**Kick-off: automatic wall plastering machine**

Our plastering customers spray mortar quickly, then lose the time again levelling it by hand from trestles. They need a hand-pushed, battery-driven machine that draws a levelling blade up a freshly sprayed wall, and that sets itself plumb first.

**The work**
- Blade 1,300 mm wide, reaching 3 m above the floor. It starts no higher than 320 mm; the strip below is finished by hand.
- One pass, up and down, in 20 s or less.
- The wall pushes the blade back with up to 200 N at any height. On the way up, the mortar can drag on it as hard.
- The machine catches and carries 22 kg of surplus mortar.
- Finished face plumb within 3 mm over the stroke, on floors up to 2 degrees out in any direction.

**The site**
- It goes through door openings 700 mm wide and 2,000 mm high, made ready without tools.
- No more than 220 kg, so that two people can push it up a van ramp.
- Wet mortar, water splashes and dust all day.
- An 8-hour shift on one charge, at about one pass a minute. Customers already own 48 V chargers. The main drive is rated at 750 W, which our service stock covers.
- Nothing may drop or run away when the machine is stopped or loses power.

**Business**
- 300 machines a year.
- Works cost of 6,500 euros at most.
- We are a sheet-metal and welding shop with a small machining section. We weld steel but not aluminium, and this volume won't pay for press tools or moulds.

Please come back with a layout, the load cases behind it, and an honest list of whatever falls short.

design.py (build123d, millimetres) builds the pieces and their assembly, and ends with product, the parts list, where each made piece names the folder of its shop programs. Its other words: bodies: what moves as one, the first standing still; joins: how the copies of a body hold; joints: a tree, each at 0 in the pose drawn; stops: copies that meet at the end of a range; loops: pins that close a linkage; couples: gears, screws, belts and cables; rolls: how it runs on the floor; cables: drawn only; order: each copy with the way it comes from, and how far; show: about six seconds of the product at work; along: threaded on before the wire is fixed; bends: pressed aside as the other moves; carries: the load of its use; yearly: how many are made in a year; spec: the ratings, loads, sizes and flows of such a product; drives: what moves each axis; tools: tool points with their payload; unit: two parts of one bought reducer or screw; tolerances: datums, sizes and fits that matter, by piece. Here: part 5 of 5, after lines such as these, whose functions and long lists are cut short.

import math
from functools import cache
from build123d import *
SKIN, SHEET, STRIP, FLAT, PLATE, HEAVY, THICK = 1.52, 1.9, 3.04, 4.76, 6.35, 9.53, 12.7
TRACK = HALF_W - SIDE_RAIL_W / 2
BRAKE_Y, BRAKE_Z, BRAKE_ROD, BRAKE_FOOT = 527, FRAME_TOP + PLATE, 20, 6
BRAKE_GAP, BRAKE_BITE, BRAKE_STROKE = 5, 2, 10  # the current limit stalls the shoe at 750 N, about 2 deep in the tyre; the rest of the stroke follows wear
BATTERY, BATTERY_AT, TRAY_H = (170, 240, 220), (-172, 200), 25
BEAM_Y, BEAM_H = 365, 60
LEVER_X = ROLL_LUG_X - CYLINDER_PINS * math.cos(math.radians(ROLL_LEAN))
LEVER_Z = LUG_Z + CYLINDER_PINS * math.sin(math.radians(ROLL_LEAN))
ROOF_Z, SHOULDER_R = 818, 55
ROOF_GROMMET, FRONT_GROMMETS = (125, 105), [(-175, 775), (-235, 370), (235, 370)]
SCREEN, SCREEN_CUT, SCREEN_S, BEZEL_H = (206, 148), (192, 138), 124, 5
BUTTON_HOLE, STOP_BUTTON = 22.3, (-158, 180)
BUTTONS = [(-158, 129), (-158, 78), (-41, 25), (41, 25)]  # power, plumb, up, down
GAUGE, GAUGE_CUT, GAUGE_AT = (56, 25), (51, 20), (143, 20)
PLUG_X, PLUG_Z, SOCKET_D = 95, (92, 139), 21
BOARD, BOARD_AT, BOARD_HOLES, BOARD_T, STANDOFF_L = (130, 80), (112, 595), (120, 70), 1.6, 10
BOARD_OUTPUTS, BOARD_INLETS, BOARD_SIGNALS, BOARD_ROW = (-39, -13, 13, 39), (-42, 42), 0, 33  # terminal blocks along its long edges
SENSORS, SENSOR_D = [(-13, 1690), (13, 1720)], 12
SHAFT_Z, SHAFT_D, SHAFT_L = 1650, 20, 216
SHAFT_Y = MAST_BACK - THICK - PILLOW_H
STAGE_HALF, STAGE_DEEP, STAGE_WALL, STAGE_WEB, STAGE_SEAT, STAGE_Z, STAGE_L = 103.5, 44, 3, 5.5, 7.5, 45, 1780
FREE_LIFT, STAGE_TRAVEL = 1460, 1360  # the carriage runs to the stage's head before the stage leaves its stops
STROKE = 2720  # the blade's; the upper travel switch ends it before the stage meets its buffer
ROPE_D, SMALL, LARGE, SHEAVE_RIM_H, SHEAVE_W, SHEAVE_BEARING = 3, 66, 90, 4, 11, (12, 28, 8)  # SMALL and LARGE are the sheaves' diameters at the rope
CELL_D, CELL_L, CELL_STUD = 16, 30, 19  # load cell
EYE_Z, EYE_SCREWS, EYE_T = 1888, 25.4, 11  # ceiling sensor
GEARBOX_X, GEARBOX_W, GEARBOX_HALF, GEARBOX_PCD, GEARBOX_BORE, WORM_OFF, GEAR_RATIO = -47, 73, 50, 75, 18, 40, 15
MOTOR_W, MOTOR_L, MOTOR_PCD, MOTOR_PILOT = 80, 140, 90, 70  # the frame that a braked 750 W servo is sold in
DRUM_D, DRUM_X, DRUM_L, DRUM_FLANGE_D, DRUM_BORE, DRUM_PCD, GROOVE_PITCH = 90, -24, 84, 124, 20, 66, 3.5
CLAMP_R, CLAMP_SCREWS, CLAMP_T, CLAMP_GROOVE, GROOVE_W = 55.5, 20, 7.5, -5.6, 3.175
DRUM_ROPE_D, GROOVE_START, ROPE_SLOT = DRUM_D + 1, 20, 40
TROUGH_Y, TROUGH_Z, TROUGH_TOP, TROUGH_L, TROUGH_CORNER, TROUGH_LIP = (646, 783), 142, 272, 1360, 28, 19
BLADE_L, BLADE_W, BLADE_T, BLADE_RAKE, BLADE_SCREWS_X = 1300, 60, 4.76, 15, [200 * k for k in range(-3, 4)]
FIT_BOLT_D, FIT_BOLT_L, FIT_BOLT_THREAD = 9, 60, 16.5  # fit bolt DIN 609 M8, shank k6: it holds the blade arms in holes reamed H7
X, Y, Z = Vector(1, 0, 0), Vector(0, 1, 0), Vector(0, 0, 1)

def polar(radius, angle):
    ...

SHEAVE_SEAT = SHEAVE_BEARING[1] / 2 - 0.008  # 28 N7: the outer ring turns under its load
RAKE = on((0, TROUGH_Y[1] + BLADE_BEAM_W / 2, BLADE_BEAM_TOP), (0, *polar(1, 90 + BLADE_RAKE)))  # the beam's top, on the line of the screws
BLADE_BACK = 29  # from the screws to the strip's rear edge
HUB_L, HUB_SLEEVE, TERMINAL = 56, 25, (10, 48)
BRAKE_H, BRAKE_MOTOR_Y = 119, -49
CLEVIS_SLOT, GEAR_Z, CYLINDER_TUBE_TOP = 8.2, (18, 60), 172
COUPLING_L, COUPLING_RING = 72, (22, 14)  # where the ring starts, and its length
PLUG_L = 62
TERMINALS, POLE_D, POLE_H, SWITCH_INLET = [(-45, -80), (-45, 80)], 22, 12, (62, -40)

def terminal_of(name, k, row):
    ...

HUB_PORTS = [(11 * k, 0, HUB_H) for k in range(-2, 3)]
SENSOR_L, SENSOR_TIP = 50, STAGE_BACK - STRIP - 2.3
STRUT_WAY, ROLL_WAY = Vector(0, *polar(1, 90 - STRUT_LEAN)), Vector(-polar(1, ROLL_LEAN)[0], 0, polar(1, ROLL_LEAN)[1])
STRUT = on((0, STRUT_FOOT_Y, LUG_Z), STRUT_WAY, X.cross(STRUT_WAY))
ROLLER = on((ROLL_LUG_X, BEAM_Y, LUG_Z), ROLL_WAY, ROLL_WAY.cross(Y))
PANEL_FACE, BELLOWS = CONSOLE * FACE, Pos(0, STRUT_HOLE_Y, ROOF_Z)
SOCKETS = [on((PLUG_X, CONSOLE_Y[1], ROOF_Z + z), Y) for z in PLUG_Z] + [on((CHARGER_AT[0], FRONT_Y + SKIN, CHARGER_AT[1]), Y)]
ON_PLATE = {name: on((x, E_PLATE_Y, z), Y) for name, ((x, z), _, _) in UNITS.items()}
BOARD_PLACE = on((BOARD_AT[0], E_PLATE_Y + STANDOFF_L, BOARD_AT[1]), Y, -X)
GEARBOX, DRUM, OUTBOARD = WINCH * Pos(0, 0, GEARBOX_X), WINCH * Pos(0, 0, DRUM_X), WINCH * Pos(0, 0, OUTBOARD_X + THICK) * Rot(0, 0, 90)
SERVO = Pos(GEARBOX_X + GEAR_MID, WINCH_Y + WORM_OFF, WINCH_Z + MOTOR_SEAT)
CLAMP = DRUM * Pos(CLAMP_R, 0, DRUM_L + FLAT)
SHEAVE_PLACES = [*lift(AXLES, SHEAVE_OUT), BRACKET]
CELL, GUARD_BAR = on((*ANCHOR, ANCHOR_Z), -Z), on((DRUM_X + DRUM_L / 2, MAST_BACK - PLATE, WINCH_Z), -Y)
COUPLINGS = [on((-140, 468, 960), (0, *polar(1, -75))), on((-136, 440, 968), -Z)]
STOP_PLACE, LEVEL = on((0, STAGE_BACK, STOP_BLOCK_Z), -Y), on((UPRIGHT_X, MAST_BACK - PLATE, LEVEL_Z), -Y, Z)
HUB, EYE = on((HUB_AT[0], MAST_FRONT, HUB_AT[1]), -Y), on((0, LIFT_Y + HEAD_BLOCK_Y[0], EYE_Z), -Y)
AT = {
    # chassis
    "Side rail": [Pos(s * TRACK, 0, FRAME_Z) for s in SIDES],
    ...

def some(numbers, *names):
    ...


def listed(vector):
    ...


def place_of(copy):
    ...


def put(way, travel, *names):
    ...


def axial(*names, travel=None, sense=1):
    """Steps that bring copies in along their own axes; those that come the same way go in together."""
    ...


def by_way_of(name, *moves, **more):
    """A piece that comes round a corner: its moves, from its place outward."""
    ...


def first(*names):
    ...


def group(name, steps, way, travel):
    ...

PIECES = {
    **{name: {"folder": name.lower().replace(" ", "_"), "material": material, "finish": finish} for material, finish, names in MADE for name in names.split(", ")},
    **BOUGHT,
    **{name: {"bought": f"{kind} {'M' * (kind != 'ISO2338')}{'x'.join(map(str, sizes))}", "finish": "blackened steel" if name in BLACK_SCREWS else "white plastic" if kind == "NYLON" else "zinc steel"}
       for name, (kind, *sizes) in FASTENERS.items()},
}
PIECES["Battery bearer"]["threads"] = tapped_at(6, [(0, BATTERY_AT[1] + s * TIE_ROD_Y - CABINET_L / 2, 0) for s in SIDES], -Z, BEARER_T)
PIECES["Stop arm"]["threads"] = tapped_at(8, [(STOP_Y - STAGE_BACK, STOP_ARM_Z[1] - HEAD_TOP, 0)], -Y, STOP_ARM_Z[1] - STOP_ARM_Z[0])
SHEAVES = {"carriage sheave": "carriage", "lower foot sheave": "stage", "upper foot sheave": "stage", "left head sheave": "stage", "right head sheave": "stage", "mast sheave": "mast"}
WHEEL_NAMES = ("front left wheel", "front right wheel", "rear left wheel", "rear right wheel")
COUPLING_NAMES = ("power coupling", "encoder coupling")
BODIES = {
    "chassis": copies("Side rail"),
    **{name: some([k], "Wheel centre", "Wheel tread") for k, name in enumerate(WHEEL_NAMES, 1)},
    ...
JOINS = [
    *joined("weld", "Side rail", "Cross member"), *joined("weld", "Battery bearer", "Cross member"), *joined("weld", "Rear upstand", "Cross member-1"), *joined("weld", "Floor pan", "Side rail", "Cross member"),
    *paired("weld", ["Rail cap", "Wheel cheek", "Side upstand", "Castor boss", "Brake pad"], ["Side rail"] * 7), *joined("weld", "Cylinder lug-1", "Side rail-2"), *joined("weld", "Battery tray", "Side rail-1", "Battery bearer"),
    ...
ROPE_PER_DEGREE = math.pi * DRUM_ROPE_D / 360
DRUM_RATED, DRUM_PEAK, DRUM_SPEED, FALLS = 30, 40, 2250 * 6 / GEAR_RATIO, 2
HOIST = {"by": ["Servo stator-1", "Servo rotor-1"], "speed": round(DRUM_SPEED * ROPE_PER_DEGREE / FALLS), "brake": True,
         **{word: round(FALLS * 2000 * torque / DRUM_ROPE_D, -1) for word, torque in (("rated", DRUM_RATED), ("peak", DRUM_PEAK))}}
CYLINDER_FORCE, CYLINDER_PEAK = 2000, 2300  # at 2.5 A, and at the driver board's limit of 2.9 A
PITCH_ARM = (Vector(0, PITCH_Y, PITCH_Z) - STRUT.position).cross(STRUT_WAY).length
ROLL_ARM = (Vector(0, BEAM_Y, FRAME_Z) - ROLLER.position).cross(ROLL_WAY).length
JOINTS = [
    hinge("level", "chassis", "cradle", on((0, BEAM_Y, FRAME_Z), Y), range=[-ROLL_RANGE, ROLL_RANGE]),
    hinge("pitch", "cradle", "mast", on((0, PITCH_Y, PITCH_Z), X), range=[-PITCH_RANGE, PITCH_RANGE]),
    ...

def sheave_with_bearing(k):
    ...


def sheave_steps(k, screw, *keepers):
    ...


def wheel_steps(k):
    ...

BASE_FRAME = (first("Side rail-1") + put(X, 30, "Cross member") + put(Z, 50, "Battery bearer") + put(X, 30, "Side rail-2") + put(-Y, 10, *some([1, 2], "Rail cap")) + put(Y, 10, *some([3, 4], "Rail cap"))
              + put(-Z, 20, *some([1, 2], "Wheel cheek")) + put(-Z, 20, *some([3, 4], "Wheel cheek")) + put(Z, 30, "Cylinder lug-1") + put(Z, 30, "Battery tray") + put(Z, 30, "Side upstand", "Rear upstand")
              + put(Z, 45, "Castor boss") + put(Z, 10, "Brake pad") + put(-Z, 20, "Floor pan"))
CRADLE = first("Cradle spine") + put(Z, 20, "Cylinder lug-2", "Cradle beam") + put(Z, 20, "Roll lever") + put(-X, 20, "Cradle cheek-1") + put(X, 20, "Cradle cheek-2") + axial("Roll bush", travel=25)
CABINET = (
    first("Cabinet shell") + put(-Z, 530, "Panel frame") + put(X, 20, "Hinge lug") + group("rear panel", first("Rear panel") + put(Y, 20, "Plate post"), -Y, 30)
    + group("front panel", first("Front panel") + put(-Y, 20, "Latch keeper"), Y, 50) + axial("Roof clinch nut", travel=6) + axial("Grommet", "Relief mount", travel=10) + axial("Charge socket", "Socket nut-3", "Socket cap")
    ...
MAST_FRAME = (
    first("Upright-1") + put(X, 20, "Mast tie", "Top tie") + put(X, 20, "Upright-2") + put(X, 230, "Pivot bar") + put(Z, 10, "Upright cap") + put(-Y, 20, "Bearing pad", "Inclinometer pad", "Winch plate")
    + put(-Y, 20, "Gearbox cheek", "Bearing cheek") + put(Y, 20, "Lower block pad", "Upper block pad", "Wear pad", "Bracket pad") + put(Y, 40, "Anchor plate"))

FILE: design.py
STAGE = (
    first("Stage profile") + axial("Rear rail", "Side guide rail", "Rail screw")
    + [step for k in (1, 2, 3, 4) for step in put(Z, 450, f"Mast guide block-{k}", *some([2 * k - 1, 2 * k], "Block wiper"))]
    + axial("Rail stop", "Rail stop screw") + put(-Z, 310, *some([3, 4], "Carriage block")) + put(-Z, 130, *some([1, 2], "Carriage block"))
    + put(-Y, 20, "Foot sheave plate", "Stop block", "Switch flag") + axial("Foot sheave bolt, thread lock", travel=STAGE_DEEP + 16) + axial("Stop block screw", "Flag screw")
    + sheave_steps(2, "Foot sheave screw, thread lock-1", 3) + sheave_steps(3, "Foot sheave screw, thread lock-2", 4)
    + group("stage head", first("Head plate") + put(Z, 20, "Head block") + axial(*some([1, 2], "Head screw"))
            + sheave_steps(4, "Sheave screw, thread lock-2", 5) + sheave_steps(5, "Sheave screw, thread lock-3", 6) + put(Z, 20, "Stop arm") + axial(*some([3, 4, 5, 6], "Head screw"))
            + axial("Stop screw") + put(Z, 16, "Stop screw nut") + put(-Z, 20, "Buffer post") + axial("Post screw", *some([6, 7], "Rubber buffer"), "Ceiling sensor", "Ceiling sensor screw"), Z, 100)
    + axial(*some([1, 2, 3, 4], "Port screw"))
    + axial("Block shim") + put(-X, 20, "Carriage cheek-1") + put(X, 20, "Carriage cheek-2") + axial("Carriage block screw")
    + group("rope bar", first("Rope bar") + sheave_steps(1, "Sheave screw, thread lock-1", 1, 2), Y, 60) + put(Y, 30, "Cross plate") + axial("Carriage screw")
    + [step for k in (1, 2) for step in group(f"blade arm {k}", first(f"Blade arm-{k}") + axial(f"Arm dowel-{k}"), Y, 70)] + axial("Arm bolt", travel=FIT_BOLT_L + 4) + axial("Arm nut")
    + group("stage foot", first("Foot plate") + axial(*some([4, 5], "Rubber buffer")), -Z, 30) + axial(*some([5, 6, 7, 8], "Port screw")))
WINCH_STEPS = (
    put(-X, 20, "Gearbox case", "Gearbox output", "Gearbox worm", "Gearbox seal") + axial("Gearbox screw") + put(X, 10, "Drum spacer")
    + group("drum", first("Drum") + put(-X, 10, "Drum flange-1") + put(X, 10, "Drum flange-2") + axial("Drum screw, thread lock", "Rope clamp", "Clamp screw, thread lock"), -Y, 140)
    + group("winch shaft", first("Winch shaft") + axial("Shaft key", travel=8), X, 260) + axial("Shaft washer", "Shaft screw, thread lock")
    + put(X, 45, "Flange bearing", "Flange bearing insert") + axial("Flange bearing screw", "Insert set screw-3") + put(Z, 35, "Servo stator", "Servo cap", "Servo rotor") + by_way_of("Servo screw", MOTOR_L + 20, Y * -200)
    + [step for k in (1, 2) for step in put(-X, 40, *some([k], "Lead coupling", "Coupling ring"))])
MAST = (
    MAST_FRAME + axial("Pitch bush", "Wear block", "Wear block screw, thread lock", "Rope guard", "Rope guard screw", *some([1, 2, 3], "Rubber buffer"), "Load cell", "Load cell nut")
    + group("rope end", first("Rope terminal") + axial("Terminal lock nut", sense=-1), -Z, 20)
    + group("sheave bracket", first("Sheave bracket") + group("mast sheave", sheave_with_bearing(6) + axial("Fork sleeve", sense=-1), Z, 90)
            + axial("Fork screw", travel=48) + axial("Fork nut") + axial("Rope keeper-7", travel=32), Z, 45) + axial("Bracket bolt")
    + axial(*some([1, 2], "Travel switch"), travel=62) + axial(*some([1, 2, 3, 4], "Switch nut"), travel=30) + axial("Sensor hub", "Hub screw")
    + group("stage", STAGE, Y, 150) + axial("Mast block screw")
    + WINCH_STEPS + axial("Inclinometer", "Inclinometer screw", "Tie mount"))
UPPER_STRUT = (
    first("Upper strut") + put(-STRUT_WAY, 20, "Upper collar") + put(X, 140, "Cross shaft") + axial("Spring pin-3", travel=44) + axial("Strut plug")
    + put(-X, 50, *some([1], "Pillow block", "Pillow block insert")) + put(X, 50, *some([2], "Pillow block", "Pillow block insert")) + axial(*some([1, 2], "Insert set screw")))
# Weldments are coated before anything is fitted to them, and each brake shoe goes on with thread lock.
# The rope comes with its terminal swaged on, and its plain end is threaded from there to the drum; rope and leads have no steps here
DOOR_OPEN = {copy: [-500, 0, 0] for copy in BODIES["door"] + BODIES["latch"]}
ORDER = (
    BASE_FRAME + axial("Cheek plug") + [step for k in (1, 2) for step in put(Z, 100, *some([k], "Brake actuator housing", "Brake actuator motor", "Brake actuator rod"))]
    + axial("Brake screw") + put(-Z, 150, "Brake shoe") + wheel_steps(1) + wheel_steps(2)
    + [step for k in (1, 2) for step in put(-Z, 70, *some([k], "Castor stem", "Castor fork"))] + axial("Castor washer", "Castor nut") + wheel_steps(3) + wheel_steps(4)
    + group("cradle", CRADLE, Z, 80) + axial("Roll pin", travel=70) + axial(*some([1, 2], "Spring pin"), travel=44)
    + put(Z, 40, *some([1], "Cylinder housing", "Cylinder rod")) + put(ROLL_WAY.cross(-Y), 60, *some([2], "Cylinder housing", "Cylinder rod"))
    + axial("Clevis screw", "Rod eye screw", travel=45) + axial(*some([1, 2, 3], "Clevis nut"))
    + put(Z, 40, "Battery") + axial("Battery rod", travel=12) + put(Z, 255, "Battery rod nut") + axial("Battery bar", travel=30) + axial("Battery bar nut", "Pole cap")
    + group("cabinet", CABINET, Z, 330) + axial("Skirt screw") + put(Z, 80, "Slot seal") + put(Z, 20, "Bellows") + axial("Bellows strip", "Bellows screw")
    + group("lower strut", first("Lower strut") + put(-STRUT_WAY, 20, "Strut socket") + put(STRUT_WAY, 20, "Lower collar"), STRUT_WAY, 440)
    + by_way_of("Socket screw", 64, Vector(0, -80, 40), X * -420, aside=DOOR_OPEN) + by_way_of("Clevis nut-4", 45, Z * 40, X * -260, aside=DOOR_OPEN)
    + group("mast", MAST, Y, 330) + axial("Pitch pin", travel=32) + axial("Pitch pin screw")
    + group("upper strut", UPPER_STRUT, X.cross(STRUT_WAY), 120) + [step for k in (1, 2, 3, 4) for step in by_way_of(f"Collar screw-{k}", 26, X * (150 if k < 3 else -150))] + axial("Pillow washer", "Pillow bolt") + axial("Plug")
    + group("blade", first("Blade beam") + put(-Z, 14, "Beam stud, thread lock") + group("trough", first("Trough") + axial("Trough stud"), Z, 150) + axial("Screed strip", "Strip screw"), Z, 60)
    + axial(*some([1, 2], "Wing nut washer"), *some([1, 2], "Wing nut"), travel=18)
    + [step for name in ("Wing nut washer", "Wing nut") for copy in some([3, 4], name) for step in by_way_of(copy, 16, X * -place_of(copy).position.X, Z * -160)])


def pass_by(body, point, way):
    return [[body, listed(point), listed(Vector(way).normalized())]]


def wrap(body, centre, start, onward, radius, degrees):
    """A rope's way round a wheel, from the radius along start toward onward."""
    turns = [polar(1, a) for a in range(0, degrees + 1, 45)]
    return [[body, listed(Vector(centre) + (start * c + onward * s) * radius), listed(onward * c - start * s)] for c, s in turns]


def laid(d, *route):
    """A lead along straight runs, bent at 3.5 diameters. A name in the route is the body that carries what follows."""
    body, stops = "chassis", []
    for item in route:
        if isinstance(item, str):
            body = item
        else:
            stops.append((body, Vector(item)))
    ways = [(b - a).normalized() for (_, a), (_, b) in zip(stops, stops[1:])]
    through = pass_by(*stops[0], ways[0])
    for (body, corner), a, b in zip(stops[1:], ways, ways[1:]):
        reach = max(3.5 * d * math.tan(math.radians(a.get_angle(b)) / 2), d)
        through += pass_by(body, corner - a * reach, a) + pass_by(body, corner + b * reach, b)
    return through + pass_by(*stops[-1], ways[-1])


def coiled(body, *spine):
    """A retractile lead round a spine; it opens out over its first and its last turn."""
    line = Edge.make_spline([Vector(p) for p in spine])
    steps = 4 * round((line.length - 2 * COIL_END) / COIL_PITCH)
    marks = [(COIL_END * k / 4, COIL_R * k / 4) for k in range(1, 4)]
    marks += [(COIL_END + (line.length - 2 * COIL_END) * k / steps, COIL_R) for k in range(steps + 1)] + [(line.length - s, r) for s, r in marks[::-1]]
    points = [line @ 0]
    for k, (s, radius) in enumerate(marks):
        way = line % (s / line.length)
        side, (c, n) = way.cross(X).normalized(), polar(radius, 90 * k)
        points.append(line @ (s / line.length) + side * c + way.cross(side) * n)
    points.append(line @ 1)
    return [stop for a, p, b in zip(points, points[1:], points[2:]) for stop in pass_by(body, p, b - a)]


def cable(d, through, finish="black rubber"):
    return {"d": d, "finish": finish, "through": through}


def lead(d, *route, finish="black rubber"):
    return cable(d, laid(d, *route), finish)


def at(place, *point):
    return (place * Pos(*point)).position


def into(unit, k, row, y):
    """The end of a route: square into a unit's terminal, from the plane y."""
    end = at(ON_PLATE[unit], *terminal_of(unit, k, row))
    return [Vector(end.X, y, end.Z), end]


def link(d, y, one, other, finish="black rubber"):
    return lead(d, *into(*one, y)[::-1], *into(*other, y), finish=finish)


def from_board(x, edge, reach, y):
    """The start of a route: out of a terminal block on the board's upper (1) or lower (-1) edge, then forward to the plane y."""
    start, corner = (at(BOARD_PLACE, x, edge * (BOARD_ROW + out), BOARD_T + 4) for out in (0, reach))
    return [start, corner, Vector(corner.X, y, corner.Z)]


def behind(point, depth, reach=22):
    return [at(PANEL_FACE, *point, -depth), at(PANEL_FACE, *point, -depth - reach)]


def through_roof(k, high):
    x, y = Vector(ROOF_GROMMET).add(polar(8.5, 45 * k) if k < 8 else (0, 0)).to_tuple()[:2]
    return [(x, y, ROOF_Z + high), (x, y, ROOF_Z - 22)]


def on_drum(radius, angle, z):
    return at(DRUM, *polar(radius, angle), z)


COIL_R, COIL_PITCH, COIL_END, THIN = 11.5, 8, 40, 3.2
UPPER, LOWER, RED = -1, 1, "red rubber"
PLUS, MINUS, BATTERY_SWITCH = (at(AT["Battery"][0], x, y, BATTERY[2] + POLE_H) for x, y in (*TERMINALS, SWITCH_INLET))
PORT = [at(HUB, *p) for p in HUB_PORTS]
PLUG_TAILS = [at(place, 0, 0, PLUG_L) for place in SOCKETS[:2]]
SOCKET_BACKS = [at(place, 0, 0, -16) for place in SOCKETS]
MOTOR_PLUGS = [at(SERVO, -MOTOR_W / 2 - 13, y, MOTOR_L - 42) for y in (6, -6)]
COUPLING_ENDS = [[at(place, 0, 0, z) for z in (-24, 0, COUPLING_L, COUPLING_L + 20)] for place in COUPLINGS]
CELL_LEAD = at(CELL, 0, CELL_D, CELL_L / 3)
CYLINDER_ENDS = [[at(place, -44, 0, GEAR_Z[1] + 88 + out) for out in (0, 28)] for place in (STRUT, ROLLER)]
DEAD_TURNS = [(a, DRUM_L - (4 - (GROOVE_START - a) / 360) * GROOVE_PITCH) for a in range(-1005, 1, 15)][::-3][::-1]
ROPE_END = (pass_by("drum", at(CLAMP, CLAMP_GROOVE, -18, ROPE_D / 2), Z) + pass_by("drum", at(CLAMP, CLAMP_GROOVE, 17, ROPE_D / 2), Z)
            + pass_by("drum", on_drum(DRUM_D / 2 + 4, ROPE_SLOT, DRUM_L + FLAT / 2), (-0.55, *polar(1, ROPE_SLOT + 90)))
            + [stop for a, z in DEAD_TURNS for stop in pass_by("drum", on_drum(DRUM_ROPE_D / 2, a, z), (0, *polar(1, a + 90)))])
# sheave, where the rope runs on, which way round, diameter
REEVING = [("mast sheave", -Y, Z, SMALL), ("upper foot sheave", X, -Z, SMALL), ("left head sheave", -Y, Z, SMALL),
           ("carriage sheave", -X, -Z, LARGE), ("right head sheave", Y, Z, SMALL), ("lower foot sheave", X, -Z, LARGE)]
CENTRES = {name: place.position for name, place in zip(SHEAVES, SHEAVE_PLACES)}

# Rails: 48 V from the battery (32 Ah), through the 40 A breaker, to the converter (by a 10 A fuse) and, through the contactor's first pole, to the servo drive (20 A, 60 A peak).
#        24 V from the converter (15 A, fused) to the PLC (by a 2 A fuse), which feeds screen and sensors, to the driver board's brake half (3.2 A) and, through the contactor's
#        second pole, to its cylinder half (5.8 A). The console's power button turns the battery's own output on and off; the breaker isolates for service.
# Stop:  the stop button's first contact lies in the contactor's coil, so that winch and cylinders lose their supply and the servo's spring brake falls in.
#        The second tells the PLC, which then closes the wheel brakes, as it does when the battery runs low. Cylinders and wheel brakes lock themselves.
# Lift servo and its brake: servo drive, 8 mm lead (3 x 4 + 2 x 0.5 mm2). Encoder: servo drive, 6 mm screened lead. Braking resistor: servo drive, 2 x 2.5 mm2.
# Pitch and roll cylinders (2.5 A each) and both wheel brakes (1.5 A each): one bridge each on the driver board, 2 x 1 mm2; the PLC's outputs work the bridges.
# Travel switches, ceiling sensor and load cell: PLC inputs, by the sensor hub, a coiled lead and the upper plug. Inclinometer: PLC RS-485, by the lower plug.
# Screen: PLC RS-485 and 24 V. Three buttons: PLC inputs. Gauge: the converter's fused input. Charge socket: the battery, by the second 10 A fuse.
# Everything stays under 60 V DC and the charger is a unit of its own, so nothing is earthed.
# A lead of several cores is drawn to the first of its terminals only
CABLES = [
    # the rope; 19 more turns wind on over the stroke, and only the dead turns are drawn
    cable(ROPE_D, ROPE_END + pass_by("mast", on_drum(DRUM_ROPE_D / 2, 0, DEAD_TURNS[-1][1]) + (-1.7, 1.9, 70), (-0.024, 0.027, 1))
          + [stop for name, start, onward, d in REEVING for stop in wrap(name if name == "carriage sheave" else SHEAVES[name], CENTRES[name], start, onward, d / 2, 180)]
          + pass_by("mast", at(CELL, 0, 0, CELL_L + TERMINAL[1]), Z), "steel"),
    # 48 V, 6 mm2
    lead(5.5, PLUS, PLUS + Z * 110, *into("Breaker", 0, LOWER, 122), finish=RED),
    lead(5.5, MINUS, MINUS + Z * 70, (MINUS.X, 140, 625), *into("Breaker", 1, LOWER, 136)),
    link(5.5, 108, ("Breaker", 0, UPPER), ("Contactor", 0, UPPER), RED),
    link(5.5, 96, ("Contactor", 0, LOWER), ("Servo drive", 7, LOWER), RED),
    link(5.5, 98, ("Breaker", 1, UPPER), ("Servo drive", 7, UPPER)),
    lead(3, *into("Breaker", 0, UPPER, 87)[::-1], (-40, 87, 735), (-40, 87, 575), *into("Fuse holder", 0, UPPER, 87), finish=RED),
    link(3, 100, ("Fuse holder", 0, LOWER), ("Converter", 0, LOWER), RED),
    link(3.5, 110, ("Breaker", 0, LOWER), ("Fuse holder", 1, UPPER), RED),
    link(3, 113, ("Breaker", 1, UPPER), ("Converter", 1, UPPER)),
    link(6, 90, ("Servo drive", 2, LOWER), ("Braking resistor", 1, UPPER)),
    lead(3.5, SOCKET_BACKS[2] + X * 3, SOCKET_BACKS[2] + (3, -45, 0), (60, 330, 560), (60, 130, 521), *into("Fuse holder", 1, LOWER, 80), finish=RED),
    lead(3.5, SOCKET_BACKS[2] - X * 3, SOCKET_BACKS[2] + (-3, -38, 0), (62, 300, 700), (62, 150, 690), *into("Breaker", 1, LOWER, 88)),
    # 24 V and control
    link(3, 72, ("Converter", 2, LOWER), ("Fuse holder", 2, LOWER), RED),
    link(3, 97, ("Fuse holder", 2, UPPER), ("PLC", 4, LOWER), RED),
    link(3, 102, ("Converter", 3, UPPER), ("PLC", 0, LOWER)),
    link(6, 108, ("Converter", 3, LOWER), ("Contactor", 2, LOWER)),
    lead(5, *from_board(BOARD_INLETS[1], 1, 22, 90), *into("Contactor", 2, UPPER, 90)),
    lead(4, *from_board(BOARD_INLETS[0], 1, 18, 118), *into("Converter", 2, UPPER, 118)),
    lead(6, *from_board(BOARD_SIGNALS, 1, 24, 112), *into("PLC", 3, LOWER, 112), finish="grey rubber"),
    link(5, 128, ("Servo drive", 4, LOWER), ("PLC", 1, LOWER), "grey rubber"),
    link(3.5, 116, ("Contactor", 1, LOWER), ("PLC", 2, LOWER), "grey rubber"),
    # servo
    *[lead(d, "mast", plug, plug - Z * 110, name, *ends[:2]) for d, plug, name, ends in zip((8, 6), MOTOR_PLUGS, COUPLING_NAMES, COUPLING_ENDS)],
    lead(8, COUPLING_NAMES[0], *COUPLING_ENDS[0][2:], "chassis", (-180, 488, 775), (-180, 170, 775), *into("Servo drive", 0, UPPER, 110)),
    lead(6, COUPLING_NAMES[1], *COUPLING_ENDS[1][2:], "chassis", (-170, 468, 775), (-170, 190, 775), *into("Servo drive", 2, UPPER, 120)),
    # cylinders and wheel brakes
    lead(5, *from_board(BOARD_OUTPUTS[3], -1, 35, 90), (70, 200, 560), "pitch cylinder", *CYLINDER_ENDS[0][::-1]),
    lead(5, *from_board(BOARD_OUTPUTS[2], -1, 35, 90), (150, 300, 545), "roll cylinder", *CYLINDER_ENDS[1][::-1]),
    lead(5, *from_board(BOARD_OUTPUTS[0], -1, 35, 90), (TRACK, 200, 370), (TRACK, BRAKE_Y + BRAKE_MOTOR_Y - 15, 370)),
    lead(5, *from_board(BOARD_OUTPUTS[1], -1, 90, 80), (-65, 70, 400), (-65, 336, 400), (-TRACK, 345, 370), (-TRACK, BRAKE_Y + BRAKE_MOTOR_Y - 15, 370)),
    # console
    lead(4, *behind(STOP_BUTTON, 40, 16), (-140, 138, ROOF_Z + 62), *through_roof(3, 62), (60, 120, 770), *into("Contactor", 1, UPPER, 120), finish=RED),
    lead(THIN, *behind(BUTTONS[0], 30, 14), *through_roof(4, 44), (BATTERY_SWITCH.X, BATTERY_SWITCH.Y, 780), BATTERY_SWITCH),
    *[lead(THIN, *behind(point, 30, 14), *through_roof(way, 39 - 5 * k), *into("PLC", way - 1, UPPER, 104), finish="grey rubber") for k, (point, way) in enumerate(zip(BUTTONS[1:], (5, 7, 6)))],
    lead(THIN, *behind(GAUGE_AT, 15), *through_roof(0, 30), (146, 84, 778), (-150, 84, 778), *into("Converter", 0, UPPER, 88)),
    lead(5, *behind((50, SCREEN_S), 30), *through_roof(8, 52), *into("PLC", 7, UPPER, 104), finish="grey rubber"),
    *[lead(4, SOCKET_BACKS[k], SOCKET_BACKS[k] - Y * 17, *through_roof(2 - k, 62 + 14 * k), *into("PLC", 8 + k, UPPER, 108), finish="grey rubber") for k in (0, 1)],
    # sensors on the mast
    *[lead(THIN, "mast", start, (start.X, 461, start.Z), (port.X, 461, port.Z), port)
      for start, port in zip([CELL_LEAD] + [Vector(x, SENSOR_TIP - SENSOR_L - 8, z) for x, z in SENSORS], (PORT[1], *PORT[3:]))],
    cable(THIN, laid(THIN, "stage", at(EYE, 0, 0, EYE_T), at(EYE, 0, 0, EYE_T + 22), (-28, 510, EYE_Z), (-38, 494, 1876))
          + coiled("mast", (-38, 494, 1876), (-50, 474, 1860), (-52, 436, 1805), (-48, 395, 1735), (-47, 348, 1665), (-47, 345, 1615), (-52, 385, 1585), (-72, 424, 1555), (-88, 395, 1505), (-94, 330, 1450), (-95, 295, 1420))
          + laid(THIN, "mast", (-95, 295, 1420), (-95, 283, 1410), (-88, 298, 1388), (PORT[0].X, 420, PORT[0].Z), PORT[0])),
    cable(THIN, laid(THIN, "mast", PORT[2], PORT[2] - Y * 27, (-10, 453, 1400), (114, 453, 1400), (114, 442, 1372)) + coiled("mast", (114, 442, 1372), (114, 440, 1230), (114, 440, 1075))
          + laid(THIN, "mast", (114, 440, 1075), (116, 440, 960), "chassis", (112, 345, 925), PLUG_TAILS[1] + Y * 40, PLUG_TAILS[1])),
    lead(4, "mast", at(LEVEL, -17.5, 0, 10), at(LEVEL, -300, 0, 10), (98, 444, 1100), (98, 446, 900), "chassis", (PLUG_X, 350, 872), PLUG_TAILS[0] + Y * 40, PLUG_TAILS[0]),
]

BLADE_EDGE = listed((RAKE * Pos(0, BLADE_W - BLADE_BACK, SHEET + BLADE_T - 0.5)).position)
product = {
    "name": "Wall plastering robot",
    "yearly": 300,
    "pieces": PIECES,
    "bodies": BODIES,
    "joins": JOINS,
    "joints": JOINTS,
    "stops": [
        {"joint": "extend", "at": 0, "between": ["Stop screw-1", "Rubber buffer-1"]}, {"joint": "extend", "at": STAGE_TRAVEL, "between": ["Stop block-1", "Rubber buffer-3"]},
        {"joint": "lift", "at": 0, "between": ["Carriage cheek-1", "Rubber buffer-4"]}, {"joint": "lift", "at": FREE_LIFT, "between": ["Rope bar-1", "Rubber buffer-6"]},
        {"joint": "door", "at": 0, "between": ["Door-1", "Latch keeper-1"]}, {"joint": "guard", "at": 0, "between": ["Screen guard-1", "Guard foot-1"]},
    ],
    "loops": [
        {"between": ["carriage sheave", "carriage"], "at": listed(CENTRES["carriage sheave"]), "axis": [0, 1, 0]},
        {"between": ["strut", "mast"], "at": [0, SHAFT_Y, SHAFT_Z], "axis": [1, 0, 0]},
        {"between": ["roll rod", "cradle"], "at": [LEVER_X, BEAM_Y, LEVER_Z], "axis": [0, 1, 0]},
    ],
    "couples": [
        # The drum winds in two lengths of rope for each that the blade rises.
        {"follows": "drum", "drive": "hoist", "ratio": -FALLS / ROPE_PER_DEGREE, "cable": True},
        {"follows": "servo rotor", "drive": "drum", "ratio": GEAR_RATIO, "between": ["Gearbox worm-1", "Gearbox output-1"], "unit": True},
    ],
    # Stage, full trough and 200 N of cutting: 490 N in the rope (5.8 kN to break), 22 N m at the drum, 1.7 N m at the servo; 8 s for the stroke.
    # The servo slows to 0.06 m/s for the last 5 before the carriage takes the stage up or sets it down, which keeps the jolt in the rope under 560 N.
    # The load cell stops the winch under 60 N (the blade has lodged and the rope goes slack) and over 400 N, or 580 N past the free lift (it has snagged,
    # or the trough is overfilled). A snag so pulls with 600 N at most, and 780 N would lift the castors.
    "drives": [
        {"joint": "hoist", **HOIST},
        {"joint": "pitch", "by": some([1], "Cylinder housing", "Cylinder rod"), "rated": round(CYLINDER_FORCE * PITCH_ARM / 1000), "peak": round(CYLINDER_PEAK * PITCH_ARM / 1000), "speed": round(math.degrees(8 / PITCH_ARM), 1), "brake": True},
        {"joint": "level", "by": some([2], "Cylinder housing", "Cylinder rod"), "rated": round(CYLINDER_FORCE * ROLL_ARM / 1000), "peak": round(CYLINDER_PEAK * ROLL_ARM / 1000), "speed": round(math.degrees(8 / ROLL_ARM), 1), "brake": True},
        *[{"joint": f"{side} brake", "by": some([k], "Brake actuator housing", "Brake actuator rod"), "rated": 750, "peak": 820, "speed": 10, "brake": True} for k, side in enumerate(("left", "right"), 1)],
    ],
    # The head is 1910 high until the edge passes 1747, then 163 above it; the ceiling sensor ends the stroke with the edge about 200 under any ceiling.
    # It has no outriggers. Empty, with the castors turned under, 566 N m tip it backward: it holds 200 N from the wall with the edge up to 2.2 m, and 150 N at 3 m.
    # Above 2 m the PLC therefore slows the blade as the mast's lean grows, so that the mortar presses with 140 N at most, and keeps the mast within 1 degree of plumb.
    # Lowered it stands on 12 degrees of slope (10 with a full trough), raised on 4: the wheel brakes open only with the blade down, and sills want a ramp.
    "tools": [{"on": "Screed strip-1", "at": BLADE_EDGE, "payload_kg": 22}],
    "rolls": {"along": [0, 1, 0], "wheels": [[name, f"Wheel tread-{k}"] for k, name in enumerate(WHEEL_NAMES, 1)]},
    "bends": [["Bellows-1", "Lower strut-1"], ["Wheel tread-1", "Brake shoe-1"], ["Wheel tread-2", "Brake shoe-2"],
              ["Slot seal-1", "Cradle cheek-1"], ["Slot seal-2", "Cradle cheek-2"]],
    "tolerances": {**{name: {"features": [{"at": [SHEAVE_SEAT, 0, 0], "size": "JS7"}]} for name in ("Sheave", "Large sheave")}, "together": [["Carriage cheek", "Blade arm"]]},
    "cables": CABLES,
    "order": ORDER,
    "carries": [{"on": ["Trough-1"], "newtons": 220}],
    "show": [
        {"move": {"roll": 200}, "seconds": 0.6},
        {"move": {"left brake": BRAKE_GAP + BRAKE_BITE, "right brake": BRAKE_GAP + BRAKE_BITE, "pitch": 3, "level": 2}, "seconds": 0.7},
        {"move": {"pitch": 0, "level": 0}, "seconds": 0.7},
        {"move": {"hoist": FREE_LIFT, "lift": FREE_LIFT}, "seconds": 1.3},
        {"move": {"hoist": STROKE, "extend": STROKE - FREE_LIFT}, "seconds": 1.1},
        {"move": {"pitch": 1}, "seconds": 0.4},
        {"move": {"hoist": FREE_LIFT, "extend": 0}, "seconds": 0.9},
        {"move": {"hoist": 0, "lift": 0}, "seconds": 1},
    ],
    "spec": {"grams": 195000, "size": [TROUGH_L, None, 1910], "volts": 48, "watts": 750, "run_hours": 8,
             "loads": [{"on": "Screed strip-1", "newtons": 200, "way": [0, -1, 0], "at": BLADE_EDGE}]},
}
